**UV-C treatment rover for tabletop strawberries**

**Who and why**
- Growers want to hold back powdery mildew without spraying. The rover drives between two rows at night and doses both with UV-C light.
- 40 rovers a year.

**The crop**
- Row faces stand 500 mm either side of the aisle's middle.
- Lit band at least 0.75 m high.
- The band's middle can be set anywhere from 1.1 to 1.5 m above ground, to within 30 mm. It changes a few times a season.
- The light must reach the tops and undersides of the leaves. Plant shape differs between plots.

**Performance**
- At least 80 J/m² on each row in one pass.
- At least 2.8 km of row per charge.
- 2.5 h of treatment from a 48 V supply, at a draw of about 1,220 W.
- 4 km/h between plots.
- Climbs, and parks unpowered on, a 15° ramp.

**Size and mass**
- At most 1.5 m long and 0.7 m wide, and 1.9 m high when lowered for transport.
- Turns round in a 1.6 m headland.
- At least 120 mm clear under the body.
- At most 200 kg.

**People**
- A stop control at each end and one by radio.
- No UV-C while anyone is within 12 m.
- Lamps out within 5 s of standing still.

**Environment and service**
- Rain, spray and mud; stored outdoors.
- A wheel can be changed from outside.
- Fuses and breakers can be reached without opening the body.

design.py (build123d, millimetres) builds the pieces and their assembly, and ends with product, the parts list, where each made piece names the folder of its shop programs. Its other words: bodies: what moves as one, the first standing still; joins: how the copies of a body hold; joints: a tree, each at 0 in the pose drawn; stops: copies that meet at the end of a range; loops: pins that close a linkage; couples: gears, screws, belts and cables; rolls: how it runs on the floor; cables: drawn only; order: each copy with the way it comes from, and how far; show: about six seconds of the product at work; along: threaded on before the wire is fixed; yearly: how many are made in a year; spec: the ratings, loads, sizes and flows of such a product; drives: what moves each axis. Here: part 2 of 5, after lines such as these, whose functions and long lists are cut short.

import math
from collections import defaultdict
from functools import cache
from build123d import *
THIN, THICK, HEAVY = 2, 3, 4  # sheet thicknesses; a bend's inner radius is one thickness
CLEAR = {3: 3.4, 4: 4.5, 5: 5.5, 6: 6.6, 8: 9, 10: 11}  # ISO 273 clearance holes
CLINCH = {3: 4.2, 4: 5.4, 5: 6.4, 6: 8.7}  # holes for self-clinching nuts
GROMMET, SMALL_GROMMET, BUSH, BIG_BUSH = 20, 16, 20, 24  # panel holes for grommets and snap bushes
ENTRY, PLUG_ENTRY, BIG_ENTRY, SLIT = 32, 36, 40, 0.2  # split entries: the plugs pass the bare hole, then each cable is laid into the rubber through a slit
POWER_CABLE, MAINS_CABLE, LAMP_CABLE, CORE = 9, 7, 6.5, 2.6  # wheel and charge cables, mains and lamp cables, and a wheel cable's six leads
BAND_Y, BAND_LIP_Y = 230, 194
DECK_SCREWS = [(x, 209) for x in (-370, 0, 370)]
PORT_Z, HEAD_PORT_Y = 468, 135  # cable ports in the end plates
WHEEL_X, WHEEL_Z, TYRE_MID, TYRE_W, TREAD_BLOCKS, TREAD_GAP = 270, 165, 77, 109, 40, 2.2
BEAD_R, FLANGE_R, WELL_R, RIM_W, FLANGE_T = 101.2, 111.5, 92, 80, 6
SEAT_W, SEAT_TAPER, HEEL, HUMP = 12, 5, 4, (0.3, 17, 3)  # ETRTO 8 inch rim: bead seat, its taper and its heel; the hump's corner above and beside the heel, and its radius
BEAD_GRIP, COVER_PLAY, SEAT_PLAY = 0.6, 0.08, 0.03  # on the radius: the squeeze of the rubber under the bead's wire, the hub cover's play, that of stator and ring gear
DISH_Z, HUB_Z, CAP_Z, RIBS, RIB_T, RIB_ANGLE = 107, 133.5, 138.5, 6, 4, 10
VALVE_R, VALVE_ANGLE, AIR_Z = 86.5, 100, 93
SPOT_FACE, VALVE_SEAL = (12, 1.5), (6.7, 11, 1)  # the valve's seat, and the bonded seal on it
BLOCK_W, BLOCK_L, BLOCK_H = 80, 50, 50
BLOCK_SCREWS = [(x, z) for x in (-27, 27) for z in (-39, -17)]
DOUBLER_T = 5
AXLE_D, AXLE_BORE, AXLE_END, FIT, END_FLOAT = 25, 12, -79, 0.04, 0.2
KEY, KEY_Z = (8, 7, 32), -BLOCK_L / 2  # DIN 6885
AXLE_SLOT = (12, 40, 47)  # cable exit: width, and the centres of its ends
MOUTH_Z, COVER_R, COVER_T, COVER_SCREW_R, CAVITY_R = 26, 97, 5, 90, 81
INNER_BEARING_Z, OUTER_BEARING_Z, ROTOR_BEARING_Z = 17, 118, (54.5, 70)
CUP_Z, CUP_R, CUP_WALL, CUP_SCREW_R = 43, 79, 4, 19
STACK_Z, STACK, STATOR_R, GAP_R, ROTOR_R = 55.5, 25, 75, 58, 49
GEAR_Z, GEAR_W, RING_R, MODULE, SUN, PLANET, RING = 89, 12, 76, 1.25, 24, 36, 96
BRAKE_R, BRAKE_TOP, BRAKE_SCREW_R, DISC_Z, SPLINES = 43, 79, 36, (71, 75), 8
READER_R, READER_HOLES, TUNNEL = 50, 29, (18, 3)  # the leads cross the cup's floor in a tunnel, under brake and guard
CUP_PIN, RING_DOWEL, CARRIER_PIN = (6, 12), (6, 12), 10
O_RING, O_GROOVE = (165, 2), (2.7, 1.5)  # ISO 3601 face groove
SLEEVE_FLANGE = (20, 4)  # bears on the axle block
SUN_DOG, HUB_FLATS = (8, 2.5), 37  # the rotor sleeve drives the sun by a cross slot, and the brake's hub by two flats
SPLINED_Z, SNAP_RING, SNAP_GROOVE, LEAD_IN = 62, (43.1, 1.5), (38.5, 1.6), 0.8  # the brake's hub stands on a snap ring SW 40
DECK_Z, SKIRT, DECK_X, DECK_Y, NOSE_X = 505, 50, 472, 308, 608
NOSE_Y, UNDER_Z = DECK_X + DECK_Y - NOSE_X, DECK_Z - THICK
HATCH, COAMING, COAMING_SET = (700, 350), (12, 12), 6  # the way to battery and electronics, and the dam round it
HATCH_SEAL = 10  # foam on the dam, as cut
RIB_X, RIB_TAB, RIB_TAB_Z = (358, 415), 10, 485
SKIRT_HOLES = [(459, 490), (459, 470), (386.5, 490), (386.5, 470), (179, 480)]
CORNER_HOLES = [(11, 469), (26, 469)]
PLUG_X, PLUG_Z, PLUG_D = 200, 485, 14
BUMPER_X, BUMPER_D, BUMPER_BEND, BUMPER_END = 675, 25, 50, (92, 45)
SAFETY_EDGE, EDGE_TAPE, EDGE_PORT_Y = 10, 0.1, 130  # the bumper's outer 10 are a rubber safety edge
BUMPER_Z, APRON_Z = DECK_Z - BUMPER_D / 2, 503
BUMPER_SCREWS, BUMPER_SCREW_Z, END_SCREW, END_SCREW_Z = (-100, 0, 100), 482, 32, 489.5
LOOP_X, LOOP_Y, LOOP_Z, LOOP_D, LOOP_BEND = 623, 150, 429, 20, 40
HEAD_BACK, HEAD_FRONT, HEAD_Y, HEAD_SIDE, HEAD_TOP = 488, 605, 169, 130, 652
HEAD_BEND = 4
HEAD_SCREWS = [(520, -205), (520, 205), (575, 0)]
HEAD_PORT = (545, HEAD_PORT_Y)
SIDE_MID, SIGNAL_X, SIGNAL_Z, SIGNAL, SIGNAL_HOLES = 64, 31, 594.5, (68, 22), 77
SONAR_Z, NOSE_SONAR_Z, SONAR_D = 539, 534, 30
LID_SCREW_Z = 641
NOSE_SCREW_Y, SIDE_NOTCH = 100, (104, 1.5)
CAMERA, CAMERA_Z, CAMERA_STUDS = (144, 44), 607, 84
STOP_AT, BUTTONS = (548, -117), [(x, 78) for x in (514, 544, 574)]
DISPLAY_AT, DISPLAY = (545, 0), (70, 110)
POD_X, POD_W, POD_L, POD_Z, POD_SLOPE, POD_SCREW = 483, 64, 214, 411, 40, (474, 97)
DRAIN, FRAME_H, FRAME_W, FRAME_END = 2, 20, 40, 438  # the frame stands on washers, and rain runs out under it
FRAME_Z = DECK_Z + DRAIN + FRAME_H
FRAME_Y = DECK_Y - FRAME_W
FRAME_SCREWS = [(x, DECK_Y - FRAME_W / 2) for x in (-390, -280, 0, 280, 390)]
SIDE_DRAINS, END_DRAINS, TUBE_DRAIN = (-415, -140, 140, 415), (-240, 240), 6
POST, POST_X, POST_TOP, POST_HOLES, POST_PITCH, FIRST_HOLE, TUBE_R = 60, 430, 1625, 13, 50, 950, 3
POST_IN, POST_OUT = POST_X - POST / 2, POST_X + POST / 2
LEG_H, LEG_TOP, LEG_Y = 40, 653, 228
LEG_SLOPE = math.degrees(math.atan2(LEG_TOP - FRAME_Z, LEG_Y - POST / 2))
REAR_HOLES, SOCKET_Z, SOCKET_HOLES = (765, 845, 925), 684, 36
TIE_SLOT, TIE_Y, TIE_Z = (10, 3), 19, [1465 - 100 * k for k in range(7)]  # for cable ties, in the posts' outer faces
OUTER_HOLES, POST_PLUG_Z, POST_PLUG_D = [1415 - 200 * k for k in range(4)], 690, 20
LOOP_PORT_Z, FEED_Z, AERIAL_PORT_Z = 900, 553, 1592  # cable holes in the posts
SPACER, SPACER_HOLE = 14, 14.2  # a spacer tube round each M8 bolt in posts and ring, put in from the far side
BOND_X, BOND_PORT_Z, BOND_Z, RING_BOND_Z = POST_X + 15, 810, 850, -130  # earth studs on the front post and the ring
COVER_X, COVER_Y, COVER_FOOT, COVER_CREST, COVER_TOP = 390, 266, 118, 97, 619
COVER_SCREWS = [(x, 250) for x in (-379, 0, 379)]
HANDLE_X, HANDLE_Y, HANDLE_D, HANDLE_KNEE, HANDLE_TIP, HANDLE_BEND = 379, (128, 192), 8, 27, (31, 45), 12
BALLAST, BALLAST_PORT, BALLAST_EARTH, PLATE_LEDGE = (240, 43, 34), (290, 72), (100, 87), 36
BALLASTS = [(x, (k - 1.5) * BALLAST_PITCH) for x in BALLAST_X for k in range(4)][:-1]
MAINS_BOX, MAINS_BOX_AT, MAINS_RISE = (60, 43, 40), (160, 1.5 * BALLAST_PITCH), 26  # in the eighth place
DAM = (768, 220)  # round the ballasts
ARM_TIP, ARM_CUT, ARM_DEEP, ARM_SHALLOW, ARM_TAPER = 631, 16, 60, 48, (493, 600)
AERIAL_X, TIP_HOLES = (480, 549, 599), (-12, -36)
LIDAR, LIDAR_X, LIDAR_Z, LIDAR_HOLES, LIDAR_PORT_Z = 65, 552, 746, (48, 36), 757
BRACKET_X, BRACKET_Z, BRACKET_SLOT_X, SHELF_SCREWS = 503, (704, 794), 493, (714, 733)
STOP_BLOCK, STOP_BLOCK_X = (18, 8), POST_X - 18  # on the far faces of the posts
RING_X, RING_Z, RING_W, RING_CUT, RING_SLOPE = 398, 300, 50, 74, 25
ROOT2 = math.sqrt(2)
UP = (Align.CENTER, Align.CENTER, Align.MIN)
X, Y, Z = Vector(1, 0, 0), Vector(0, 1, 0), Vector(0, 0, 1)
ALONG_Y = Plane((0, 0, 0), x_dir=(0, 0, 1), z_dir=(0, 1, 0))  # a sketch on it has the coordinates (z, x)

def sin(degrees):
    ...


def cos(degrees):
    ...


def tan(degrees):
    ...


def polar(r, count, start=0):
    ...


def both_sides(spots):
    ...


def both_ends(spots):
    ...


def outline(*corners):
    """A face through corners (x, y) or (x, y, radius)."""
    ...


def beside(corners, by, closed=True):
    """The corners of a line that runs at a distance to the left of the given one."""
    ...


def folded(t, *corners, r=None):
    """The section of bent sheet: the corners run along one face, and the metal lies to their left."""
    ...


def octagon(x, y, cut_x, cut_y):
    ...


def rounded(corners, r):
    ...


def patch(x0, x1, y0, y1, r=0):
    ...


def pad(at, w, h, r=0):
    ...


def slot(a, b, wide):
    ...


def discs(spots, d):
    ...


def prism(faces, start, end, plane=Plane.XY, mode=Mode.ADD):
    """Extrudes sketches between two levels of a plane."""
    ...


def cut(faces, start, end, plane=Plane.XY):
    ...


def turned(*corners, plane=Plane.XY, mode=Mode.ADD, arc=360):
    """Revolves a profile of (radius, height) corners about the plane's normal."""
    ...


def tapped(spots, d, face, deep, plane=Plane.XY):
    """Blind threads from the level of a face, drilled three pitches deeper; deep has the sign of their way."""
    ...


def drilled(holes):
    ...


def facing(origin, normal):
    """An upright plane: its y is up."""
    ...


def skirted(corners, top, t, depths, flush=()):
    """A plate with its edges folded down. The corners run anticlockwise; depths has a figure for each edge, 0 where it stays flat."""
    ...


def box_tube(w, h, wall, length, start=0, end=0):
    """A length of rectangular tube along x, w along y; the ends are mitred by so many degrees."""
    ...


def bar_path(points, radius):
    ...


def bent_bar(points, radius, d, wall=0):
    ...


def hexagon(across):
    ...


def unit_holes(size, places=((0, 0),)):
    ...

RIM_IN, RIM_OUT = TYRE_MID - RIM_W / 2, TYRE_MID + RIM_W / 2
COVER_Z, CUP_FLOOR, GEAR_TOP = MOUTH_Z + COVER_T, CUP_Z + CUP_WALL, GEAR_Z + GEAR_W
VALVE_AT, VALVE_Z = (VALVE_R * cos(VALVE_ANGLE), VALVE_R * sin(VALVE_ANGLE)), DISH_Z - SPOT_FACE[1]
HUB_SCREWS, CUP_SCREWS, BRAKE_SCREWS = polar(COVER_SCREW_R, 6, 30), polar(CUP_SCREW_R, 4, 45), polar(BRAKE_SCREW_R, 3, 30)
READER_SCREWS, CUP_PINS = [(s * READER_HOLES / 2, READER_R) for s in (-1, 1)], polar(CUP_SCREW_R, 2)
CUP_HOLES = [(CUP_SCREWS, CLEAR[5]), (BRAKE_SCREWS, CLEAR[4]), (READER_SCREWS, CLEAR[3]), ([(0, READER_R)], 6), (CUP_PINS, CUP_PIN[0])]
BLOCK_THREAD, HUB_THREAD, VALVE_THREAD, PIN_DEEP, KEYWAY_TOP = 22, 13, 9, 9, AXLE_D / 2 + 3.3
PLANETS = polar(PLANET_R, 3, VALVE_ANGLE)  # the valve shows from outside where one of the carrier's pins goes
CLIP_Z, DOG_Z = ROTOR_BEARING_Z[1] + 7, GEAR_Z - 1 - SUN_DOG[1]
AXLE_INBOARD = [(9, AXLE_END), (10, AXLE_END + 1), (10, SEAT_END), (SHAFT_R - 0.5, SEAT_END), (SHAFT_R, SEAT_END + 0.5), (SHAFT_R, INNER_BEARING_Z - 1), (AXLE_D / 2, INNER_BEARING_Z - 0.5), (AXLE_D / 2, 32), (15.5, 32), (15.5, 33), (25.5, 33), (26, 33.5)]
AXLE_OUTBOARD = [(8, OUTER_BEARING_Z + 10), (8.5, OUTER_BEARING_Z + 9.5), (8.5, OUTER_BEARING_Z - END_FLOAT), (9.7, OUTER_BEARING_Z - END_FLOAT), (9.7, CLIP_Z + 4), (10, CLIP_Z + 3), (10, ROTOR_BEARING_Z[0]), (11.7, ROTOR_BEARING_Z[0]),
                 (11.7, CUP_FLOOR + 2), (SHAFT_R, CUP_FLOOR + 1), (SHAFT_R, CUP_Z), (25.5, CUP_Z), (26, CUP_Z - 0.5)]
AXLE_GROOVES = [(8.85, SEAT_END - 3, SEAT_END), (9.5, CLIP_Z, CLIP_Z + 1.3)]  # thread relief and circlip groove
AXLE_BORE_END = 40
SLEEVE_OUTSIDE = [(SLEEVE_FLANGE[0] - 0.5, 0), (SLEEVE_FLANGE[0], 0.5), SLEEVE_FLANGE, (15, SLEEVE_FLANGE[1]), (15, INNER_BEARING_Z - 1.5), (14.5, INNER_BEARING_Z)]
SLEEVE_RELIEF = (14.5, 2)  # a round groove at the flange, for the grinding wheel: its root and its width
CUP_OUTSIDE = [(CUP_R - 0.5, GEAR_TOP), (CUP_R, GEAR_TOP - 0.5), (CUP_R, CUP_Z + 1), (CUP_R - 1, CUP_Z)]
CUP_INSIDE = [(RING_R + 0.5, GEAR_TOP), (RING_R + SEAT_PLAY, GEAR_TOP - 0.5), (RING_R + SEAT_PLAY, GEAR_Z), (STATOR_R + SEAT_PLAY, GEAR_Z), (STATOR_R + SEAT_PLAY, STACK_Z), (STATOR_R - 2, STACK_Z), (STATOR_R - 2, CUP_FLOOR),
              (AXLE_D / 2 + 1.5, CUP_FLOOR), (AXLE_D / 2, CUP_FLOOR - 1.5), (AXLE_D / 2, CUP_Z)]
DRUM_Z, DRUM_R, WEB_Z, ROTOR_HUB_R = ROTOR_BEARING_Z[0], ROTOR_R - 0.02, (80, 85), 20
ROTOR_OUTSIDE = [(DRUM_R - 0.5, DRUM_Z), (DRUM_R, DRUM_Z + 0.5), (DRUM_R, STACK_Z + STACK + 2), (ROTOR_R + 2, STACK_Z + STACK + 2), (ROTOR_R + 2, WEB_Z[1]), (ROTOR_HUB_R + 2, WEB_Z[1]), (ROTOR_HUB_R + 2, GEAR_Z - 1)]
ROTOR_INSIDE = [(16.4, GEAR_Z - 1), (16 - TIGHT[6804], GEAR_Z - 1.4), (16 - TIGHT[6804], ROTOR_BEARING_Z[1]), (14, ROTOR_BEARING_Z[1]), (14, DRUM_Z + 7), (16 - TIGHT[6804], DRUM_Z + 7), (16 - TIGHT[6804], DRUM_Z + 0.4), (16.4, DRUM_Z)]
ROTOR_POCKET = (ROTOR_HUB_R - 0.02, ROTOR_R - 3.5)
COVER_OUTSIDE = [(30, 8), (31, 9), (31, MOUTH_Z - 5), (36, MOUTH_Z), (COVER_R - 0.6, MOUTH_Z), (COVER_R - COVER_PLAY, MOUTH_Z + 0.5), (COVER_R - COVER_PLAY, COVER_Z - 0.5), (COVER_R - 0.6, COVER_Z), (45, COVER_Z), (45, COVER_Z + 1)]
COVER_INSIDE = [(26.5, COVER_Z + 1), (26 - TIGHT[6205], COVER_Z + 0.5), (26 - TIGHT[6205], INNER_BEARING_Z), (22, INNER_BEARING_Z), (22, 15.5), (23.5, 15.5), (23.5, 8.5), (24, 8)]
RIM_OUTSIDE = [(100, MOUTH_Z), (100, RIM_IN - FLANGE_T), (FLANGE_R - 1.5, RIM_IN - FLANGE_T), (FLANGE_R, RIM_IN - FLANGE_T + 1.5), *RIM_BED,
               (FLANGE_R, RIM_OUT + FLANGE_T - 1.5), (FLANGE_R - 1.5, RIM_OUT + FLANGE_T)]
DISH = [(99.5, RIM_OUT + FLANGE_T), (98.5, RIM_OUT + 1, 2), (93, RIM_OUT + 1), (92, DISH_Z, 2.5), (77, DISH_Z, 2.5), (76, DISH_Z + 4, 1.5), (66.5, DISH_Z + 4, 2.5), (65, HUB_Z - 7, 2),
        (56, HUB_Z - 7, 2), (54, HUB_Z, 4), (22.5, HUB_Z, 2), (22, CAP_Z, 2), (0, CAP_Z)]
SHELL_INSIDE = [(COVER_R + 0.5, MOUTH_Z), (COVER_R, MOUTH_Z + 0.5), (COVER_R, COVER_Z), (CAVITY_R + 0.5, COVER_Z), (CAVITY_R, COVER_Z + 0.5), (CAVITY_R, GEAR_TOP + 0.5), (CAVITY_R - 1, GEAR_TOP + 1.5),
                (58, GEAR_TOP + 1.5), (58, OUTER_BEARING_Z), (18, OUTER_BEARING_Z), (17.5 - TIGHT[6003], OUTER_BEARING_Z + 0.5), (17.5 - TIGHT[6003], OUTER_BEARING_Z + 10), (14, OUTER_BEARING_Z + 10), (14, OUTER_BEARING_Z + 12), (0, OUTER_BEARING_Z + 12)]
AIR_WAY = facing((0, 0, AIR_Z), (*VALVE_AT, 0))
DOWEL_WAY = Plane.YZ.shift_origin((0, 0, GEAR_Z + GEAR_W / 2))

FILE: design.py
@cache
def make_doubler():
    """Spreads the axle block's bolts over the floor."""
    with BuildPart() as plate:
        prism(patch(-BLOCK_W / 2, BLOCK_W / 2, 1 - BLOCK_L, -4.5, 5), 0, DOUBLER_T)
        cut(discs(BLOCK_SCREWS, CLEAR[10]), 0, DOUBLER_T)
    return plate.part


KEY_SLOT = (KEY_Z - (KEY[2] - KEY[0]) / 2, KEY_Z + (KEY[2] - KEY[0]) / 2)


@cache
def make_axle():
    """Hollow for the motor cable."""
    with BuildPart() as axle:
        turned((0, AXLE_END), *AXLE_INBOARD, *AXLE_OUTBOARD[::-1], (0, AXLE_OUTBOARD[0][1]))
        for r, low, high in AXLE_GROOVES:
            turned((r, low), (10.01, low), (10.01, high), (r, high), mode=Mode.SUBTRACT)
        turned((0, AXLE_END), (AXLE_BORE / 2, AXLE_END), (AXLE_BORE / 2, AXLE_BORE_END), (0, AXLE_BORE_END + AXLE_BORE / 2 / tan(70)), mode=Mode.SUBTRACT)
        cut(slot((0, KEY_SLOT[0]), (0, KEY_SLOT[1]), KEY[0]), AXLE_D / 2 - 4, AXLE_D, Plane.YZ)
        cut(slot((AXLE_SLOT[1], 0), (AXLE_SLOT[2], 0), AXLE_SLOT[0]), -2, 30, ALONG_Y)
        cut(discs(CUP_SCREWS, 5) + discs(CUP_PINS, CUP_PIN[0]), 33, CUP_Z)
    return axle.part


@cache
def make_seal_sleeve():
    """Spaces the inboard bearing from the block, and the lip seal runs on it. Its flange lays the axle nut's 25 kN (100 N m) on the block at 40 MPa."""
    (root, wide), (rim, face), bore = SLEEVE_RELIEF, SLEEVE_FLANGE, AXLE_D / 2 + 0.02
    relief = [(root, face, wide / 2 - 0.01), (root, face + wide, wide / 2 - 0.01), (root + wide, face + wide)]
    land, lead_in = SLEEVE_OUTSIDE[-2:]
    with BuildPart() as sleeve:
        turned((bore, 0), *SLEEVE_OUTSIDE[:3], *relief, (root + wide, INNER_BEARING_Z), (bore, INNER_BEARING_Z))
        turned((land[0], face + wide / 2), land, lead_in, (rim, INNER_BEARING_Z), (rim, face + wide / 2), mode=Mode.SUBTRACT)
    return sleeve.part


@cache
def make_stator_cup():
    with BuildPart() as cup:
        turned(*CUP_INSIDE[::-1], *CUP_OUTSIDE)
        cut([face for spots, d in CUP_HOLES for face in discs(spots, d)], CUP_Z, CUP_FLOOR)
        cut(discs([(0, 0)], RING_DOWEL[0]), -CUP_R, CUP_R, DOWEL_WAY)
    return cup.part


@cache
def make_lead_guard():
    """Holds the leads down on the cup's floor from the brake to the stator, 1.5 clear of the magnets."""
    (wide, high), inner, outer = TUNNEL, BRAKE_R + 0.5, GAP_R - 0.5
    with BuildPart() as guard:
        prism(patch(-READER_HOLES / 2 - 4.5, READER_HOLES / 2 + 4.5, 0, outer), CUP_FLOOR, CUP_FLOOR + high)
        prism(patch(-wide / 2 - 2, wide / 2 + 2, 0, outer), CUP_FLOOR + high, CUP_FLOOR + high + 2)
        turned((inner, CUP_Z), (outer, CUP_Z), (outer, STACK_Z), (inner, STACK_Z), mode=Mode.INTERSECT)
        cut([patch(-wide / 2, wide / 2, 0, GAP_R), *discs(READER_SCREWS, CLEAR[3])], CUP_FLOOR, CUP_FLOOR + high)
    return guard.part


@cache
def make_rotor_sleeve():
    """Carries the magnets, the brake's hub and the sun gear; its web keeps the gears' grease off the brake."""
    spigot, (root, wide) = ROTOR_POCKET[0], SNAP_GROOVE
    with BuildPart() as sleeve:
        turned(*ROTOR_OUTSIDE, *ROTOR_INSIDE)
        turned((ROTOR_POCKET[0], DRUM_Z), (ROTOR_POCKET[1], DRUM_Z), (ROTOR_POCKET[1], WEB_Z[0]), (ROTOR_POCKET[0], WEB_Z[0]), mode=Mode.SUBTRACT)
        cut([pad((s * (HUB_FLATS / 2 + 2), 0), 4, 20) for s in (-1, 1)], DRUM_Z, WEB_Z[0])
        turned((spigot - LEAD_IN, DRUM_Z), (spigot, DRUM_Z), (spigot, DRUM_Z + LEAD_IN), mode=Mode.SUBTRACT)
        turned((root / 2, SPLINED_Z - wide), (spigot + 1, SPLINED_Z - wide), (spigot + 1, SPLINED_Z), (root / 2, SPLINED_Z), mode=Mode.SUBTRACT)
        cut(pad((0, 0), 3 * ROTOR_HUB_R, SUN_DOG[0]), DOG_Z, GEAR_Z)
    return sleeve.part


@cache
def make_hub_cover():
    r, (wide, deep) = O_RING[0] / 2, O_GROOVE
    with BuildPart() as cover:
        turned(*COVER_OUTSIDE, *COVER_INSIDE)
        turned((r, COVER_Z), (r, COVER_Z - deep), (r + wide, COVER_Z - deep), (r + wide, COVER_Z), mode=Mode.SUBTRACT)
        cut(discs(HUB_SCREWS, CLEAR[5]), MOUTH_Z, COVER_Z)
    return cover.part


def wheel_ribs():
    def section(top):
        crest = RIB_T / 2 + (RIM_OUT - top) * tan(2)
        return outline((-RIB_T / 2 - (RIM_OUT - root) * tan(2), root), (RIB_T / 2 + (RIM_OUT - root) * tan(2), root), (crest, top), (-crest, top))

    root = DISH_Z - 1
    for way in polar(1, RIBS, RIB_ANGLE):
        spoke = facing((0, 0, 0), (*way, 0))
        loft([spoke.offset(r) * section(top) for r, top in ((64, HUB_Z - 11), (93.5, RIM_OUT))], ruled=True)
        fillet([edge for edge in edges(Select.NEW) if abs(spoke.to_local_coords(edge @ 0.5).X) > RIB_T / 4], 2.2)


@cache
def make_wheel_shell():
    """Rim, disc and motor housing in one casting; the bead seats are those of an 8 inch tubeless rim: 202.4 across, tapered 5 degrees, with humps."""
    with BuildPart() as shell:
        turned(*RIM_OUTSIDE, *DISH, *SHELL_INSIDE[::-1])
        wheel_ribs()
        tapped(HUB_SCREWS, 5, COVER_Z, HUB_THREAD)
        r = CARRIER_PIN / 2
        for spot in PLANETS:  # countersunk, for the planet carrier's pins
            turned((0, 0), (r + 1, 0), (r, 1), (r, PIN_DEEP), (0, PIN_DEEP), plane=Plane((*spot, OUTER_BEARING_Z)), mode=Mode.SUBTRACT)
        cut(discs([VALVE_AT], SPOT_FACE[0]), VALVE_Z, RIM_OUT + FLANGE_T)
        cut(discs([VALVE_AT], 6), VALVE_Z - VALVE_THREAD, VALVE_Z)
        cut(discs([VALVE_AT], 5), AIR_Z - 2, VALVE_Z)
        cut(discs([(0, 0)], 3), VALVE_R, WELL_R + 1, AIR_WAY)  # air way into the well
    return shell.part


@cache
def make_tyre():
    half, heel, bead = TYRE_W / 2, BEAD_R - BEAD_GRIP, SEAT_W - 1
    side = [(heel - bead * tan(SEAT_TAPER), RIM_W / 2 - bead), (heel, RIM_W / 2, HEEL + 1), (FLANGE_R + 0.3, RIM_W / 2), (FLANGE_R + 0.3, 46), (121, 52, 20), (135, half - 0.5, 20), (146, 48.5), (155, 32), (160, 11)]
    lining = [(153, 11), (148, 29), (141, 42, 12), (130, 47, 12), (114, 32, 8)]
    wall = [*side, *[(c[0], -c[1], *c[2:]) for c in side[::-1] + lining[::-1]], *lining]
    rows = [[(157, -9), (WHEEL_Z, -9), (WHEEL_Z, 9), (157, 9)], [(156, 13), (164.3, 13), (160.3, 30), (152, 30)], [(150, 34), (158.8, 34), (153, 46), (147, 52), (140, half), (140, 48), (144, 45)]]
    with BuildPart() as tyre:
        turned(*wall)
        blocks = []
        for row in rows:
            for s in (1, -1)[: 1 + (row is not rows[0])]:
                block = Solid.revolve(Plane.XZ * outline(*[(r, s * z) for r, z in row]), 360 / TREAD_BLOCKS - TREAD_GAP, Axis.Z)
                blocks += [Rot(0, 0, 360 * k / TREAD_BLOCKS + TREAD_GAP / 2) * block for k in range(TREAD_BLOCKS)]
        add(blocks)
    return tyre.part


@cache
def make_valve():
    with BuildPart() as valve:
        turned(*shank(6, 8), (VALVE_SEAL[1] / 2, 0), (VALVE_SEAL[1] / 2, 1.5), (3.5, 1.5), (3.5, 10), (4.5, 10), (4.5, 19, 1.5), (0, 19))
        prism(hexagon(8), 1.5, 6)
    return valve.part


@cache
def make_ring(inner, outer, high):
    """Bearing rings, washers, spacers, bushes and other plain rings."""
    with BuildPart() as ring:
        Cylinder(outer / 2, high, align=UP)
        Cylinder(inner / 2, high, align=UP, mode=Mode.SUBTRACT)
    return ring.part


@cache
def make_stator():
    with BuildPart() as stator:
        turned((GAP_R, 0), (GAP_R + 1.3, 0), (GAP_R + 1.3, -7.5, 2), (STATOR_R - 3, -7.5, 2), (STATOR_R - 3, 0), (STATOR_R, 0), (STATOR_R, STACK), (STATOR_R - 3, STACK),
               (STATOR_R - 3, STACK + 7.5, 2), (GAP_R + 1.3, STACK + 7.5, 2), (GAP_R + 1.3, STACK), (GAP_R, STACK))
        with PolarLocations(GAP_R, 36):
            Box(2.4, 1.2, STACK, align=UP, mode=Mode.SUBTRACT)  # slot mouths
    return stator.part


@cache
def make_rotor():
    with BuildPart() as rotor:
        turned((ROTOR_R, -2), (GAP_R - 0.6, -2), (GAP_R - 0.6, STACK + 2), (ROTOR_R, STACK + 2))
        with Locations((0, 0, -2)), PolarLocations(GAP_R - 0.6, 42):
            Box(8, 0.5, STACK + 4, align=UP, mode=Mode.SUBTRACT)  # between the magnets
    return rotor.part


@cache
def make_brake_body():
    low, high = DISC_Z[0] - 0.2, DISC_Z[1] + 0.2  # released
    with BuildPart() as brake:
        turned((25, CUP_FLOOR), (BRAKE_R, CUP_FLOOR), (BRAKE_R, BRAKE_TOP), (25, BRAKE_TOP), (25, high), (39, high), (39, low), (25, low))
        cut(patch(-TUNNEL[0] / 2, TUNNEL[0] / 2, 0, BRAKE_R + 1), CUP_FLOOR, CUP_FLOOR + TUNNEL[1])
        cut(discs(BRAKE_SCREWS, 4), CUP_FLOOR, CUP_FLOOR + 9)
    return brake.part


def splines(play):
    return [Rot(0, 0, 360 * k / SPLINES) * patch(22, 24.5 + play, -2.5 - play, 2.5 + play) for k in range(SPLINES)]


@cache
def make_brake_hub():
    """It goes onto the rotor sleeve first, between web and snap ring; the ramps on its splines then find the disc."""
    low, high, flat = SPLINED_Z, WEB_Z[0], HUB_FLATS / 2
    with BuildPart() as hub:
        turned((ROTOR_HUB_R, low), (23, low), (23, high), (ROTOR_HUB_R, high))
        prism(splines(0), low, high)
        prism([pad((s * (flat + 1.27), 0), 2.5, 17) for s in (-1, 1)], low, high)  # flats in the bore
        turned((22, low), (26, low), (26, low + 4), mode=Mode.SUBTRACT)
        turned((flat - 1, high), (ROTOR_HUB_R + LEAD_IN, high), (flat - 1, high - ROTOR_HUB_R - LEAD_IN + flat - 1), mode=Mode.SUBTRACT)
    return hub.part


@cache
def make_brake_disc():
    """Slides on the hub's splines, so that both its faces brake."""
    low, high = DISC_Z
    with BuildPart() as disc:
        turned((23.05, low), (38, low), (38, high), (23.05 + LEAD_IN, high), (23.05, high - LEAD_IN))
        cut(splines(0.05), low, high)
    return disc.part


@cache
def make_snap_ring():
    """Flat wire, without lugs: it passes the disc's bore."""
    outside, thick = SNAP_RING
    with BuildPart() as ring:
        add(make_ring(SNAP_GROOVE[0], outside, thick))
        cut(patch(0, outside, -2, 2), 0, thick)
    return ring.part


@cache
def make_sun_gear():
    r = MODULE * SUN / 2 - 0.2
    with BuildPart() as sun:
        turned((10.6, CLIP_Z + 2), (15.6, CLIP_Z + 2), (15.98, CLIP_Z + 2.5), (15.98, GEAR_Z - 1), (r, GEAR_Z - 1), (r, GEAR_TOP), (10.6, GEAR_TOP))
        prism([pad((s * 18, 0), 7, SUN_DOG[0] - 0.06) for s in (-1, 1)], DOG_Z, GEAR_Z - 1)
    return sun.part


@cache
def make_ring_gear():
    with BuildPart() as ring:
        turned((MODULE * RING / 2 + 0.2, GEAR_Z), (RING_R, GEAR_Z), (RING_R, GEAR_TOP), (MODULE * RING / 2 + 0.2, GEAR_TOP))
        for s in (-1, 1):
            cut(discs([(0, 0)], RING_DOWEL[0] + 0.1), s * (CUP_R - RING_DOWEL[1] - 0.5), s * CUP_R, DOWEL_WAY)
    return ring.part


@cache
def make_planet_carrier():
    """Floats on three tapered pins, so that the planets share the load; its thrust collar runs on the sun's end."""
    r = CARRIER_PIN / 2 - 0.1
    with BuildPart() as carrier:
        prism(discs(PLANETS, MODULE * PLANET - 0.2), GEAR_Z, GEAR_TOP)
        prism(discs([(0, 0)], 104), GEAR_TOP + 1, GEAR_TOP + 7)
        prism(discs([(0, 0)], 29), GEAR_TOP + END_FLOAT, GEAR_TOP + 1)
        prism(discs(PLANETS, 15), GEAR_TOP, OUTER_BEARING_Z)
        for spot in PLANETS:
            turned((0, 0), (r, 0), (r, 6), (r - 1.5, 8), (0, 8), plane=Plane((*spot, OUTER_BEARING_Z)))
        cut(discs([(0, 0)], 22), GEAR_TOP, GEAR_TOP + 7)
    return carrier.part


@cache
def make_encoder_reader():
    with BuildPart() as reader:
        prism(pad((0, READER_R), READER_HOLES + 7, 12, 2), COVER_Z + 4.5, CUP_Z)
        prism(discs([(0, READER_R)], 5.6), CUP_Z, CUP_FLOOR + TUNNEL[1] - 0.2)  # its lead's outlet
        cut(discs(READER_SCREWS, 3), CUP_Z - 6, CUP_Z)
    return reader.part


@cache
def make_shaft_seal():
    with BuildPart() as seal:
        turned((17, 0), (23.5, 0), (23.5, 7), (21.3, 7), (21.3, 2), (17.2, 2), (17.4, 6.5), (16.5, 6.6), (15, 5), (16.4, 2), (15, 0.6))
    return seal.part


@cache
def make_cable_seal():
    """Closes the axle's bore round the motor cable; drawn as moulded."""
    with BuildPart() as seal:
        turned((POWER_CABLE / 2, 0), (AXLE_BORE / 2 + 0.3, 0), (AXLE_BORE / 2 + 0.3, 10), (AXLE_BORE / 2 - 0.5, 12), (POWER_CABLE / 2, 12))
    return seal.part


@cache
def make_o_ring():
    """As moulded: the shell squeezes it by a quarter."""
    with BuildPart() as ring:
        Torus(sum(O_RING) / 2, O_RING[1] / 2)
    return ring.part


@cache
def make_key():
    with BuildPart() as key:
        with BuildSketch():
            SlotOverall(KEY[2], KEY[0])
        extrude(amount=KEY[1])
        chamfer(key.faces().sort_by(Axis.Z)[0].edges() + key.faces().sort_by(Axis.Z)[-1].edges(), 0.3)
    return key.part


@cache
def make_circlip():
    with BuildPart() as clip:
        prism(discs([(0, 0.5)], 23.2), 0, 1.2)
        prism(patch(-5.8, 5.8, -12.4, -6, 0.5), 0, 1.2)
        cut(discs([(0, 0)], 19) + discs([(-3.8, -10.7), (3.8, -10.7)], 2), 0, 1.2)
        cut(patch(-1.8, 1.8, -14, 0), 0, 1.2)
    return clip.part


# ---------------------------------------------------------------- deck, bumpers and head units
SLANT = Vector(1, -1, 0) / ROOT2  # along the deck's cut corner, toward the nose
ACROSS = Z.cross(SLANT)  # out of that corner's face
END_MID = Vector(DECK_X + BUMPER_END[0] / 2, DECK_Y - BUMPER_END[1] / 2, BUMPER_Z)
TUBE_START = Vector(DECK_X + BUMPER_END[0], DECK_Y, BUMPER_Z) - ACROSS * (SAFETY_EDGE + BUMPER_D / 2)
TUBE_X = BUMPER_X - SAFETY_EDGE - BUMPER_D / 2
TUBE_Y = TUBE_START.X + TUBE_START.Y - TUBE_X
BUMPER_PATH = [tuple(TUBE_START), (TUBE_X, TUBE_Y, BUMPER_Z), (TUBE_X, -TUBE_Y, BUMPER_Z), (TUBE_START.X, -TUBE_START.Y, BUMPER_Z)]
LOOP_PATH = [(LOOP_X, s * LOOP_Y, z) for s, z in ((1, APRON_Z - THIN), (1, LOOP_Z), (-1, LOOP_Z), (-1, APRON_Z - THIN))]
END_THREAD = 15
POD_SCREWS = both_sides([POD_SCREW])


def corner_planes():
    """The four cut corners of the deck, each with the place of the bumper's screw along it."""
    return [(facing((sx * DECK_X, sy * DECK_Y, 0), (sx, sy, 0)), -sx * sy * END_SCREW) for sx in (1, -1) for sy in (1, -1)]


@cache
def make_deck():
    with BuildPart() as deck:
        skirted(octagon(NOSE_X, DECK_Y, NOSE_X - DECK_X, DECK_Y - NOSE_Y), DECK_Z, THICK, [SKIRT] * 8)
        top = [pad((0, 0), *HATCH, 25), *discs(both_sides(DECK_SCREWS) + both_ends(HEAD_SCREWS), CLEAR[6]), *discs(both_sides(FRAME_SCREWS), CLINCH[6])]
        cut(top + discs(both_ends([HEAD_PORT]), BIG_BUSH) + discs(both_ends([(POST_X, 0)]), BIG_BUSH + 2) + discs(both_ends(POD_SCREWS), CLEAR[4]), UNDER_Z, DECK_Z)
        sides = discs([(s * x, z) for x, z in SKIRT_HOLES for s in (-1, 1)], 5) + discs([(-PLUG_X, PLUG_Z), (PLUG_X, PLUG_Z)], PLUG_D)
        cut(sides + [pad((s * x, RIB_TAB_Z), THICK + 0.2, RIB_TAB + 0.2) for x in RIB_X for s in (-1, 1)], -DECK_Y, DECK_Y, Plane.XZ)
        cut(discs([(y, BUMPER_SCREW_Z) for y in BUMPER_SCREWS], CLEAR[6]), -NOSE_X, NOSE_X, Plane.YZ)
        for s in (-1, 1):
            cut(discs([(s * EDGE_PORT_Y, PORT_Z)], SMALL_GROMMET), s * (NOSE_X - THICK), s * NOSE_X, Plane.YZ)
        for plane, along in corner_planes():
            cut(discs([(along, END_SCREW_Z)], CLEAR[6]) + discs([(math.copysign(u, along), z) for u, z in CORNER_HOLES], 4), -THICK, 0, plane)
    return deck.part


@cache
def make_deck_rib():
    y, low, high = DECK_Y - THICK, RIB_TAB_Z - RIB_TAB / 2, RIB_TAB_Z + RIB_TAB / 2
    with BuildPart() as rib:
        prism(outline((BAND_Y + 6, UNDER_Z), (BAND_Y + 6, UNDER_Z - 8), (y - 12, DECK_Z - SKIRT + 4), (y, DECK_Z - SKIRT + 4), (y, low), (DECK_Y, low), (DECK_Y, high), (y, high), (y, UNDER_Z - 5), (y - 5, UNDER_Z)),
              -THICK / 2, THICK / 2, Plane.YZ)
    return rib.part


@cache
def make_bumper_tube():
    with BuildPart() as tube:
        bent_bar(BUMPER_PATH, BUMPER_BEND, BUMPER_D, THIN)
    return tube.part


@cache
def make_safety_edge():
    """A hollow rubber profile round a contact strip, taped to the tube from one wedge to the other; drawn solid."""
    r, start = BUMPER_D / 2, facing(BUMPER_PATH[0], SLANT)
    section = slot((0, 0), (SAFETY_EDGE, 0), BUMPER_D) - discs([(0, 0)], BUMPER_D + 2 * EDGE_TAPE) - patch(-r, 5, -r, r)
    with BuildPart() as edge:
        sweep(start * section.face(), bar_path(BUMPER_PATH, BUMPER_BEND))
    return edge.part


@cache
def make_bumper_loop():
    with BuildPart() as loop:
        bent_bar(LOOP_PATH, LOOP_BEND, LOOP_D, THIN)
    return loop.part


def bumper_end_holes(hand):
    mouth = Vector(-BUMPER_END[0] / 2, BUMPER_END[1] / 2, hand * (END_SCREW_Z - BUMPER_Z)) + SLANT * END_SCREW
    return [(mouth, ACROSS, 6, END_THREAD, END_THREAD)]


def bumper_end(hand):
    """A wedge: one slant lies on the deck's corner, the other takes the tube."""
    (long, wide), ((mouth, way, d, deep, _),) = BUMPER_END, bumper_end_holes(hand)
    with BuildPart() as end:
        prism(outline((wide - long / 2, -wide / 2), (long / 2 - wide, -wide / 2), (long / 2, wide / 2), (-long / 2, wide / 2)), -BUMPER_D / 2, BUMPER_D / 2)
        tapped([(0, 0)], d, 0, deep, Plane(mouth, z_dir=way))
    return end.part


@cache
def make_left_bumper_end():
    return bumper_end(1)


@cache
def make_right_bumper_end():
    return bumper_end(-1)


@cache
def make_bumper_apron():
    inset = math.sqrt((BUMPER_D / 2) ** 2 - (APRON_Z - THIN - BUMPER_Z) ** 2) + 0.05
    front, wide = TUBE_X - inset, NOSE_Y - 4
    reach = TUBE_X + TUBE_Y - inset * ROOT2
    root, deck, wedge = NOSE_X + 2 * THIN, NOSE_X + NOSE_Y + 2, TUBE_START.X - TUBE_START.Y + 0.3
    half = [(root, wide), (root, deck - root), *[((line + wedge) / 2, (line - wedge) / 2) for line in (deck, reach)], (front, reach - front, BUMPER_BEND - inset)]
    with BuildPart() as apron:
        prism(outline(*half, *[(c[0], -c[1], *c[2:]) for c in half[::-1]]), APRON_Z - THIN, APRON_Z)
        prism(folded(THIN, (NOSE_X + 2 * THIN + 1, APRON_Z), (NOSE_X, APRON_Z), (NOSE_X, BUMPER_SCREW_Z - 12)), -wide, wide, Plane.XZ)
        cut(discs([(y, BUMPER_SCREW_Z) for y in BUMPER_SCREWS], CLINCH[6]), NOSE_X, NOSE_X + THIN, Plane.YZ)
        cut(discs([(EDGE_PORT_Y, PORT_Z)], SMALL_GROMMET + 8), NOSE_X, NOSE_X + THIN, Plane.YZ)
    return apron.part


HEAD_APEX = (HEAD_FRONT - HEAD_SIDE / ROOT2, HEAD_Y + HEAD_SIDE / ROOT2)
HEAD_HEEL = (HEAD_BACK + THIN, HEAD_APEX[1] - (HEAD_APEX[0] - HEAD_BACK - THIN))

HEAD_PLAN = [(x, -y) for x, y in (HEAD_HEEL, HEAD_APEX, (HEAD_FRONT, HEAD_Y))] + [(HEAD_FRONT, HEAD_Y), HEAD_APEX, HEAD_HEEL]
HEAD_SIDES = [facing((HEAD_FRONT - SIDE_MID / ROOT2, s * (HEAD_Y + SIDE_MID / ROOT2), 0), (1, s, 0)) for s in (-1, 1)]
HEAD_NOSE = facing((HEAD_FRONT, 0, 0), X)
LID_TABS = HEAD_SIDES + [facing((HEAD_FRONT, s * NOSE_SCREW_Y, 0), X) for s in (-1, 1)]
SIGNAL_SCREWS = [(0, s * SIGNAL_HOLES / 2) for s in (-1, 1)]
CONTROL_HOLES = [(STOP_AT, 22.3), *[(spot, 19.2) for spot in BUTTONS]]  # IEC 60947-5-1 panel holes


def head_inside(gap, back):
    """The plan inside the head's shell, closed at the back."""
    plan = beside(HEAD_PLAN, THIN + gap, False)
    heel = (back, plan[-1][1] + back - plan[-1][0])
    return [(heel[0], -heel[1]), *[(*c, HEAD_BEND) for c in plan[1:-1]], heel]


def signal_lens(x, z, play=0):
    reach = (SIGNAL[0] - SIGNAL[1]) / 2
    return slot((x, z - reach), (x, z + reach), SIGNAL[1] - play)


@cache
def make_head_shell():
    with BuildPart() as shell:
        prism(folded(THIN, *HEAD_PLAN, r=HEAD_BEND), DECK_Z, HEAD_TOP)
        for side in HEAD_SIDES:
            screws = [(s * SIGNAL_X, SIGNAL_Z + z) for s in (-1, 1) for _, z in SIGNAL_SCREWS]
            cut([signal_lens(s * SIGNAL_X, SIGNAL_Z) for s in (-1, 1)] + discs(screws, CLEAR[3]) + discs([(0, SONAR_Z)], SONAR_D + 0.4), -THIN, 0, side)
            cut(pad((0, DECK_Z), SIDE_NOTCH[0], 2 * SIDE_NOTCH[1]), -THIN, 0, side)
        for side in LID_TABS:
            cut(discs([(0, LID_SCREW_Z)], CLEAR[3]), -THIN, 0, side)
        cut([pad((0, CAMERA_Z), *CAMERA, 12), *discs([(0, NOSE_SONAR_Z)], SONAR_D + 0.4), *discs([(-CAMERA_STUDS, CAMERA_Z), (CAMERA_STUDS, CAMERA_Z)], 4)], -THIN, 0, HEAD_NOSE)
    return shell.part


@cache
def make_head_back():
    """Back wall and floor in one."""
    floor = head_inside(0, HEAD_BACK + 2 * THIN)
    wide = HEAD_HEEL[1] - 2.5
    with BuildPart() as back:
        prism(folded(THIN, (HEAD_BACK, HEAD_TOP), (HEAD_BACK, DECK_Z), (HEAD_BACK + 10, DECK_Z)), -wide, wide, Plane.XZ)
        prism(patch(-HEAD_HEEL[1], HEAD_HEEL[1], DECK_Z + 3 * THIN, HEAD_TOP), HEAD_BACK, HEAD_BACK + THIN, Plane.YZ)
        prism(outline(*floor), DECK_Z, DECK_Z + THIN)
        cut(discs(HEAD_SCREWS, CLINCH[6]) + discs([HEAD_PORT], BIG_BUSH + 4), DECK_Z, DECK_Z + THIN)
    return back.part


@cache
def make_head_lid():
    """Carries the controls under the fascia; a tab at each side and two at the nose take a screw each."""
    tab = 9
    with BuildPart() as lid:
        prism(outline(*head_inside(0.3, HEAD_BACK + THIN + 0.3)), HEAD_TOP - THIN, HEAD_TOP)
        for side in LID_TABS:
            cut(patch(-tab - THIN, tab + THIN, HEAD_TOP - THIN, HEAD_TOP), -4 * THIN, 0, side)
            prism(folded(THIN, (-THIN, LID_SCREW_Z - 7), (-THIN, HEAD_TOP), (-5 * THIN, HEAD_TOP)), -tab, tab, Plane(side.origin, x_dir=side.z_dir, z_dir=-side.x_dir))
            cut(discs([(0, LID_SCREW_Z)], CLINCH[3]), -2 * THIN, -THIN, side)
        cut([face for spot, d in CONTROL_HOLES for face in discs([spot], d)] + [pad(DISPLAY_AT, DISPLAY[0] - 14, DISPLAY[1] - 14, 3)], HEAD_TOP - THIN, HEAD_TOP)
    return lid.part


@cache
def make_head_fascia():
    heel = (HEAD_BACK, HEAD_HEEL[1] - THIN)
    with BuildPart() as fascia:
        prism(rounded([(heel[0], -heel[1]), *HEAD_PLAN[1:-1], heel], HEAD_BEND + THIN), HEAD_TOP, HEAD_TOP + THICK)
        cut([face for spot, d in CONTROL_HOLES for face in discs([spot], d)] + [pad(DISPLAY_AT, DISPLAY[0] + 0.6, DISPLAY[1] + 0.6, 3)], HEAD_TOP, HEAD_TOP + THICK)
    return fascia.part


POD_FACE = Plane((POD_X + POD_W / 4, 0, POD_Z + POD_W / 4 * tan(POD_SLOPE)), x_dir=Y, z_dir=(sin(POD_SLOPE), 0, -cos(POD_SLOPE)))
POD_EYES, POD_CAMERA_HOLES, POD_PORT = (-50, 0, 50), (-72, 72), (POD_X + 12, 470)


@cache
def make_camera_pod():
    eaves = POD_Z + POD_W / 2 * tan(POD_SLOPE)
    section = [(POD_X, POD_Z), (POD_X + POD_W / 2, eaves), (POD_X + POD_W / 2, UNDER_Z), (POD_X - POD_W / 2, UNDER_Z), (POD_X - POD_W / 2, eaves)]
    room = [(x, UNDER_Z if z > eaves + 10 else z) for x, z in beside(section, THICK)]
    with BuildPart() as pod:
        prism(outline(*section), -POD_L / 2, POD_L / 2, Plane.XZ)
        cut(outline(*room), THICK - POD_L / 2, POD_L / 2 - THICK, Plane.XZ)
        prism([pad((x, math.copysign(POD_L / 2 - 9, y)), 14, 16) for x, y in POD_SCREWS], UNDER_Z - 18, UNDER_Z)
        cut(discs(POD_SCREWS, 3.2), UNDER_Z - 14, UNDER_Z)
        cut(discs([(y, 0) for y in POD_EYES], 16) + discs([(y, 0) for y in POD_CAMERA_HOLES], CLEAR[3]), -THICK, 0, POD_FACE)
        cut(discs([POD_PORT], SMALL_GROMMET), -POD_L / 2, THICK - POD_L / 2, Plane.XZ)
    return pod.part


@cache
def make_floor_camera():
    with BuildPart() as camera:
        prism(pad((0, 0), 160, 24, 5), -22, 0)
        prism(discs([(y, 0) for y in POD_EYES], 14), 0, 1)
        cut(discs([(y, 0) for y in POD_CAMERA_HOLES], 3), -7, 0)
    return camera.part


@cache
def make_depth_camera():
    with BuildPart() as camera:
        prism(pad((0, 0), CAMERA[0] - 0.6, CAMERA[1] - 0.6, 12), -26, 4)
        chamfer(camera.faces().sort_by(Axis.Z)[-1].edges(), 1)
        prism(pad((0, 0), 2 * CAMERA_STUDS + 14, 20, 4), -THIN - 2, -THIN)
        cut(discs([(-CAMERA_STUDS, 0), (CAMERA_STUDS, 0)], CLEAR[4]), -THIN - 2, -THIN)
    return camera.part


@cache
def make_signal_lamp():
    with BuildPart() as lamp:
        prism(signal_lens(0, 0, 0.4), -THIN, 0.5)
        prism(slot((0, -31), (0, 31), 26), -14, -THIN)
        cut(discs(SIGNAL_SCREWS, 3), -THIN - 7, -THIN)
    return lamp.part


@cache
def make_sonar():
    with BuildPart() as sonar:
        turned((0, -28), (SONAR_D / 2, -28), (SONAR_D / 2, 0), (17.5, 0), (17.5, 1.5), (16, 2.5), (0, 2.5))
    return sonar.part


@cache
def make_stop_body():
    with BuildPart() as body:
        turned((0, -44), (10.5, -44), (10.5, -14), (11, -14), (11, 0), (30, 0), (30, 2), (15, 3), (14.5, 17), (0, 17))
    return body.part


@cache
def make_stop_head():
    with BuildPart() as head:
        turned((0, 17), (14, 17), (19.5, 20, 1), (19.5, 24, 1), (15.5, 26), (15.5, 29), (19.5, 31, 1), (19.5, 35, 2), (12, 37.5), (0, 38))
    return head.part


@cache
def make_push_button():
    with BuildPart() as button:
        turned((0, -22), (9.5, -22), (9.5, 0), (11, 0), (11, 1), (9, 2.5), (7.5, 2.5), (7.5, 2), (0, 2))
    return button.part


@cache
def make_display():
    with BuildPart() as display:
        prism(pad((0, 0), *DISPLAY, 3), 0, THICK)
        prism(pad((0, 0), DISPLAY[0] - 15, DISPLAY[1] - 15, 3), -14, 0)
    return display.part


@cache
def make_plug(d):
    with BuildPart() as plug:
        turned((0, -7), (d / 2 - 1, -7), (d / 2 + 0.03, -5), (d / 2 + 0.03, 0), (d / 2 + 1.2, 0), (d / 2 + 0.5, 1), (0, 1.2))
    return plug.part


# ---------------------------------------------------------------- portal
LEG_L = math.hypot(LEG_TOP - FRAME_Z, LEG_Y - POST / 2) - LEG_H / 2 * (tan(LEG_SLOPE) + 1 / tan(LEG_SLOPE))  # along its middle
POST_L = POST_TOP - THIN - FRAME_Z
POST_MID = FRAME_Z + POST_L / 2
HANDLE_SCREWS = [(s * HANDLE_X, side * y) for s in (-1, 1) for side in (-1, 1) for y in HANDLE_Y]
HANDLE_SPAN = (HANDLE_Y[1] - HANDLE_Y[0]) / 2
HANDLE_HALF = [(0, HANDLE_SPAN, 0), (0, HANDLE_SPAN, HANDLE_KNEE), (-HANDLE_TIP[0], HANDLE_SPAN, HANDLE_TIP[1])]
HANDLE_PATH = HANDLE_HALF + [(x, -y, z) for x, y, z in HANDLE_HALF[::-1]]
HANDLE_THREAD = 10
BALLAST_SCREWS = [*unit_holes(BALLAST, BALLASTS), *unit_holes(MAINS_BOX, [MAINS_BOX_AT]), BALLAST_EARTH]
LIDAR_SCREWS = [(x * LIDAR_HOLES[0] / 2, y * LIDAR_HOLES[1] / 2) for x in (-1, 1) for y in (-1, 1)]

# Holes in sawn tubes, as (place on the surface, way in, diameter, depth, tapped), in the tube's own axes: x along it
SIDE_TUBE_HOLES = [hole for x, _ in FRAME_SCREWS for hole in (((x, 0, FRAME_H / 2), -Z, 18, THIN, False), ((x, 0, -FRAME_H / 2), Z, 8, THIN, False))]  # play for the welded frame
SIDE_TUBE_HOLES += [((x, 0, -FRAME_H / 2), Z, TUBE_DRAIN, THIN, False) for x in SIDE_DRAINS]
END_TUBE_HOLES = [((0, 0, FRAME_H / 2), -Z, BIG_BUSH, FRAME_H, False), *[((x, 0, -FRAME_H / 2), Z, TUBE_DRAIN, THIN, False) for x in END_DRAINS]]
HOLE_Z = [FIRST_HOLE + k * POST_PITCH for k in range(POST_HOLES)]
TIE_SLOTS = [(z - POST_MID, s * TIE_Y) for z in TIE_Z for s in (-1, 1)]


def post_holes(rear):
    """The post stands with its x up, its y toward the rover's right and its z toward the front."""
    outward = -1 if rear else 1
    holes = [((z - POST_MID, s * POST / 2, 0), Y * -s, d, THICK, False) for s, d in ((-1, CLEAR[8]), (1, SPACER_HOLE)) for z in HOLE_Z]
    holes += [((z - POST_MID, 0, outward * POST / 2), Z * -outward, BUSH, THICK, False) for z in (LIDAR_PORT_Z, AERIAL_PORT_Z)]
    holes += [((z - POST_MID, 0, outward * POST / 2), Z * -outward, d, THICK, False) for z, d in [(POST_PLUG_Z, POST_PLUG_D), *[(z, 4) for z in OUTER_HOLES]]]
    if rear:
        holes += [((z - POST_MID, -POST / 2, 0), Y, 5, THICK, False) for z in REAR_HOLES] + [((SOCKET_Z - POST_MID, -POST / 2, 0), Y, 24, THICK, False)]
        return holes + [((SOCKET_Z - POST_MID, -POST / 2, s * SOCKET_HOLES / 2), Y, 3, THICK, True) for s in (-1, 1)]
    holes += [((FEED_Z - POST_MID, 0, -POST / 2), Z, BIG_ENTRY, THICK, False), ((LOOP_PORT_Z - POST_MID, POST / 2, 0), -Y, BIG_ENTRY, THICK, False)]
    return holes + [((BOND_PORT_Z - POST_MID, POST / 2, BOND_X - POST_X), -Y, SMALL_GROMMET, THICK, False)]


@cache
def make_side_tube():
    with BuildPart() as tube:
        box_tube(FRAME_W, FRAME_H, THIN, 2 * FRAME_END, 45, -45)
        drilled(SIDE_TUBE_HOLES)
    return tube.part


@cache
def make_end_tube():
    with BuildPart() as tube:
        box_tube(POST, FRAME_H, THIN, 2 * FRAME_Y)
        drilled(END_TUBE_HOLES)
    return tube.part


@cache
def make_tube_cap():
    with BuildPart() as cap:
        prism(pad((0, 0), FRAME_W * ROOT2 - 1, FRAME_H, TUBE_R), 0, THIN)
    return cap.part


def gasket(length, wide, r, high):
    """A closed frame of rubber or foam, by its outside."""
    with BuildPart() as frame:
        prism(pad((0, 0), length, wide, r), 0, high)
        cut(pad((0, 0), length - 2 * COAMING[0], wide - 2 * COAMING[0], r - COAMING[0]), 0, high)
    return frame.part


@cache
def make_hatch_coaming():
    """Keeps the rain on the deck out of the hatch."""
    return gasket(*[side + 2 * (COAMING_SET + COAMING[0]) for side in HATCH], 30, COAMING[1])


@cache
def make_hatch_seal():
    """Lies on the coaming, drawn as cut: the ballast plate squeezes it by 30 %, and so is the hatch's lid."""
    return gasket(*[side + 2 * (COAMING_SET + COAMING[0]) for side in HATCH], 30, HATCH_SEAL)


@cache
def make_ballast_dam():
    """Keeps the water that runs in under the cover away from the ballasts."""
    return gasket(*DAM, 20, COAMING[1])


@cache
def make_plate_ledge():
    with BuildPart() as ledge:
        prism(patch(5 - POST_IN, POST_IN - 5, FRAME_Y - PLATE_LEDGE, FRAME_Y, 1), -THICK, 0)
        cut(discs(COVER_SCREWS, CLINCH[5]), -THICK, 0)
    return ledge.part


def cover_slots():
    return [slot((x, y - 1.5), (x, y + 1.5), CLEAR[5]) for x, y in both_sides(COVER_SCREWS)]


@cache
def make_ballast_plate():
    """Roofs the hatch and spreads the ballasts' heat. The cover's six screws hold it; with its eight plugs drawn and the mains plug dropped through its hole, it slides out sideways."""
    with BuildPart() as plate:
        prism(pad((0, 0), 2 * (POST_IN - 6), 2 * (FRAME_Y - 4), 4), -THICK, 0)
        cut(discs(BALLAST_SCREWS, CLEAR[4]) + discs([BALLAST_PORT], PLUG_ENTRY) + cover_slots() + discs(HANDLE_SCREWS, 11), -THICK, 0)
    return plate.part


def post(rear):
    with BuildPart() as tube:
        box_tube(POST, POST, THICK, POST_L)
        drilled(post_holes(rear))
        reach, outward = (TIE_SLOT[0] - TIE_SLOT[1]) / 2, -1 if rear else 1
        cut([slot((x - reach, y), (x + reach, y), TIE_SLOT[1]) for x, y in TIE_SLOTS], outward * (POST / 2 - THICK), outward * POST / 2)
    return tube.part


@cache
def make_front_post():
    return post(False)


@cache
def make_rear_post():
    return post(True)


def spacer(wall):
    """Stands on the inside of the tube's near wall and ends flush with its far face, so that the bolt's pull goes through steel."""
    with BuildPart() as tube:
        prism(discs([(0, 0)], SPACER), (wall - POST) / 2, (POST - wall) / 2, Plane.YZ)
        cut(discs([(0, 0)], CLEAR[8]), -POST, POST, Plane.YZ)
    return tube.part


@cache
def make_post_spacer():
    return spacer(THICK)


@cache
def make_ring_spacer():
    return spacer(THIN)


@cache
def make_leg():
    with BuildPart() as leg:
        box_tube(LEG_H, POST, THIN, LEG_L, -LEG_SLOPE, 90 - LEG_SLOPE)
    return leg.part


@cache
def make_post_cap():
    with BuildPart() as cap:
        prism(pad((0, 0), POST, POST, TUBE_R), 0, THIN)
    return cap.part


@cache
def make_stop_block():
    """Ends the carrier's travel."""
    with BuildPart() as block:
        prism(pad((0, 0), *STOP_BLOCK, 1), 0, HEAVY)
    return block.part


@cache
def make_top_arm():
    y = POST / 2
    plan = [(POST_OUT, -y), (ARM_TIP - ARM_CUT, -y), (ARM_TIP, ARM_CUT - y), (ARM_TIP, y - ARM_CUT), (ARM_TIP - ARM_CUT, y), (POST_OUT, y)]
    with BuildPart() as arm:
        skirted(plan, 0, THIN, [ARM_DEEP, ARM_SHALLOW, ARM_SHALLOW, ARM_SHALLOW, ARM_DEEP, 0])
        cut(outline((ARM_TAPER[0], -ARM_DEEP), (ARM_TIP, -ARM_DEEP), (ARM_TIP, -ARM_SHALLOW), (ARM_TAPER[1], -ARM_SHALLOW)), -y, y, Plane.XZ)
        cut(discs([(x, 0) for x in AERIAL_X], 12.3), -THIN, 0)
        cut(discs([(0, z) for z in TIP_HOLES], CLEAR[3]), ARM_TIP - THIN, ARM_TIP, Plane.YZ)
    return arm.part


@cache
def make_lidar_bracket():
    y, (low, high) = LIDAR / 2 + THICK, BRACKET_Z
    with BuildPart() as bracket:
        prism(folded(THICK, (BRACKET_X, y), (POST_OUT, y), (POST_OUT, -y), (BRACKET_X, -y)), low, high)
        cut(slot((BRACKET_SLOT_X, low + 9), (BRACKET_SLOT_X, high - 9), CLEAR[5]), -y, y, Plane.XZ)
        cut(discs([(0, LIDAR_PORT_Z)], BUSH + 6), POST_OUT, POST_OUT + THICK, Plane.YZ)
    return bracket.part


@cache
def make_lidar_shelf():
    y, back, tip = LIDAR / 2, BRACKET_SLOT_X - 9, LIDAR_X + LIDAR / 2 + 1
    deep, shallow = LIDAR_Z - BRACKET_Z[0], 19
    with BuildPart() as shelf:
        skirted([(back, -y), (tip, -y), (tip, y), (back, y)], LIDAR_Z, THIN, [deep, shallow, deep, 0])
        cut(outline((BRACKET_X, LIDAR_Z - deep), (tip, LIDAR_Z - deep), (tip, LIDAR_Z - shallow), (tip - 4, LIDAR_Z - shallow)), -y, y, Plane.XZ)
        cut(discs([(BRACKET_SLOT_X, z) for z in SHELF_SCREWS], CLINCH[5]) + discs([(BRACKET_X + 5, LIDAR_Z - 18)], 9), -y, y, Plane.XZ)
        cut(discs([(LIDAR_X + x, y) for x, y in LIDAR_SCREWS], CLEAR[3]), LIDAR_Z - THIN, LIDAR_Z)
    return shelf.part


COVER_HALF = [(COVER_CREST, COVER_TOP), (COVER_FOOT, FRAME_Z + THIN), (COVER_Y, FRAME_Z + THIN)]
COVER_LINE = COVER_HALF[::-1] + [(-y, z) for y, z in COVER_HALF]


@cache
def make_ballast_cover():
    with BuildPart() as cover:
        prism(folded(THIN, *COVER_LINE), -COVER_X, COVER_X, Plane.YZ)
        cut(cover_slots() + discs(HANDLE_SCREWS, CLEAR[4]), FRAME_Z, FRAME_Z + THIN)
    return cover.part


def cover_end(slotted):
    (_, (foot, low), (crest, top), *_) = beside(COVER_LINE, THIN, False)
    with BuildPart() as end:
        prism(outline((foot, low), (crest, top, THIN + 1), (-crest, top, THIN + 1), (-foot, low)), 0, THIN, Plane.YZ)
        if slotted:
            cut(slot((0, low - 10), (0, FEED_Z), 24), 0, THIN, Plane.YZ)  # lifts off over the lamp cables, and airs the ballasts
    return end.part


@cache
def make_cover_end():
    return cover_end(True)


@cache
def make_closed_cover_end():
    return cover_end(False)


@cache
def make_handle():
    with BuildPart() as handle:
        bent_bar(HANDLE_PATH, HANDLE_BEND, HANDLE_D)
        tapped([(0, -HANDLE_SPAN), (0, HANDLE_SPAN)], 4, 0, HANDLE_THREAD)
    return handle.part


AERIAL_STUD = [(0, -12), (6, -12), (6, 0)]


@cache
def make_stub_antenna():
    with BuildPart() as antenna:
        turned(*AERIAL_STUD, (13, 0), (13, 20), (11.7, 21), (11.7, 57, 1.5), (0, 57))
    return antenna.part


@cache
def make_puck_antenna():
    with BuildPart() as antenna:
        turned(*AERIAL_STUD, (22.5, 0), (22.5, 17.5, 3), (0, 17.5))
    return antenna.part


@cache
def make_disc_antenna():
    with BuildPart() as antenna:
        turned(*AERIAL_STUD, (19.5, 0), (19.5, 3.5), (12, 4), (12, 20), (16, 21), (16, 28), (69.5, 28, 3), (69.5, 43, 1), (66, 44), (66, 65, 4), (0, 65))
    return antenna.part


@cache
def make_beacon_base():
    with BuildPart() as base:
        turned(*AERIAL_STUD, (15, 0), (15, 4), (12, 4), (12, 20), (16, 20), (25, 28), (25, 53, 2), (0, 53))
    return base.part


@cache
def make_beacon_lens():
    with BuildPart() as lens:
        turned((0, 53), (18, 53), (18, 73), (20.5, 75), (20.5, 77), (18, 79), (18, 95, 1.5), (0, 95))
    return lens.part


@cache
def make_lidar_base():
    with BuildPart() as base:
        prism(pad((0, 0), LIDAR, LIDAR, 4), 0, 30)
        turned((LIDAR, 30), (27, 30), (LIDAR, 12), mode=Mode.SUBTRACT)  # the shoulders fall away from the dome
        fins = [(k - 3.5) * 7 for k in range(8)]
        cut([pad((x, s * (LIDAR / 2 - 2)), 3.5, 10) for x in fins for s in (-1, 1)] + [pad((LIDAR / 2 - 2, y), 10, 3.5) for y in fins], 7, 30)
        prism(discs([(0, 0)], 49), 30, 36)
        prism(discs([(0, LIDAR_PORT_Z - LIDAR_Z)], 15), -LIDAR / 2 - 22, -LIDAR / 2 + 1, Plane.YZ)  # M12 plug
        cut(discs(LIDAR_SCREWS, 3), 0, 6)
    return base.part


@cache
def make_lidar_dome():
    with BuildPart() as dome:
        turned((0, 36), (21.5, 36), (21.5, 60, 21), (0, 60))
    return dome.part


@cache
def make_service_socket():
    with BuildPart() as socket:
        prism(outline((26, 0, 4), (0, 21, 9), (-26, 0, 4), (0, -21, 9)), 0, 3)
        turned((0, -18), (11.8, -18), (11.8, 0), (13.5, 0), (13.5, 12, 3), (0, 12))
        prism(pad((0, 14), 14, 8, 2), 0, 10)  # the cap's hinge
        cut(discs([(s * SOCKET_HOLES / 2, 0) for s in (-1, 1)], CLEAR[3]), 0, 3)
    return socket.part


# ---------------------------------------------------------------- carrier ring
RING_DROP = RING_CUT * tan(RING_SLOPE)
RAIL_MITRE, STILE_MITRE = RING_SLOPE / 2, 45 - RING_SLOPE / 2
RING_RAIL_L = 2 * (RING_X - RING_CUT) - RING_W * tan(RAIL_MITRE)
STILE_L = 2 * (RING_Z - RING_DROP) - RING_W * tan(STILE_MITRE)
RING_CORNER_L = RING_CUT / cos(RING_SLOPE) - RING_W / 2 * (tan(RAIL_MITRE) + tan(STILE_MITRE))
LOCK_Z = (-POST_PITCH, 0, POST_PITCH)
CHEEK_Y = POST / 2
RING_PORT_Z, PANEL_PORT = -170, (12, -95)  # cable holes
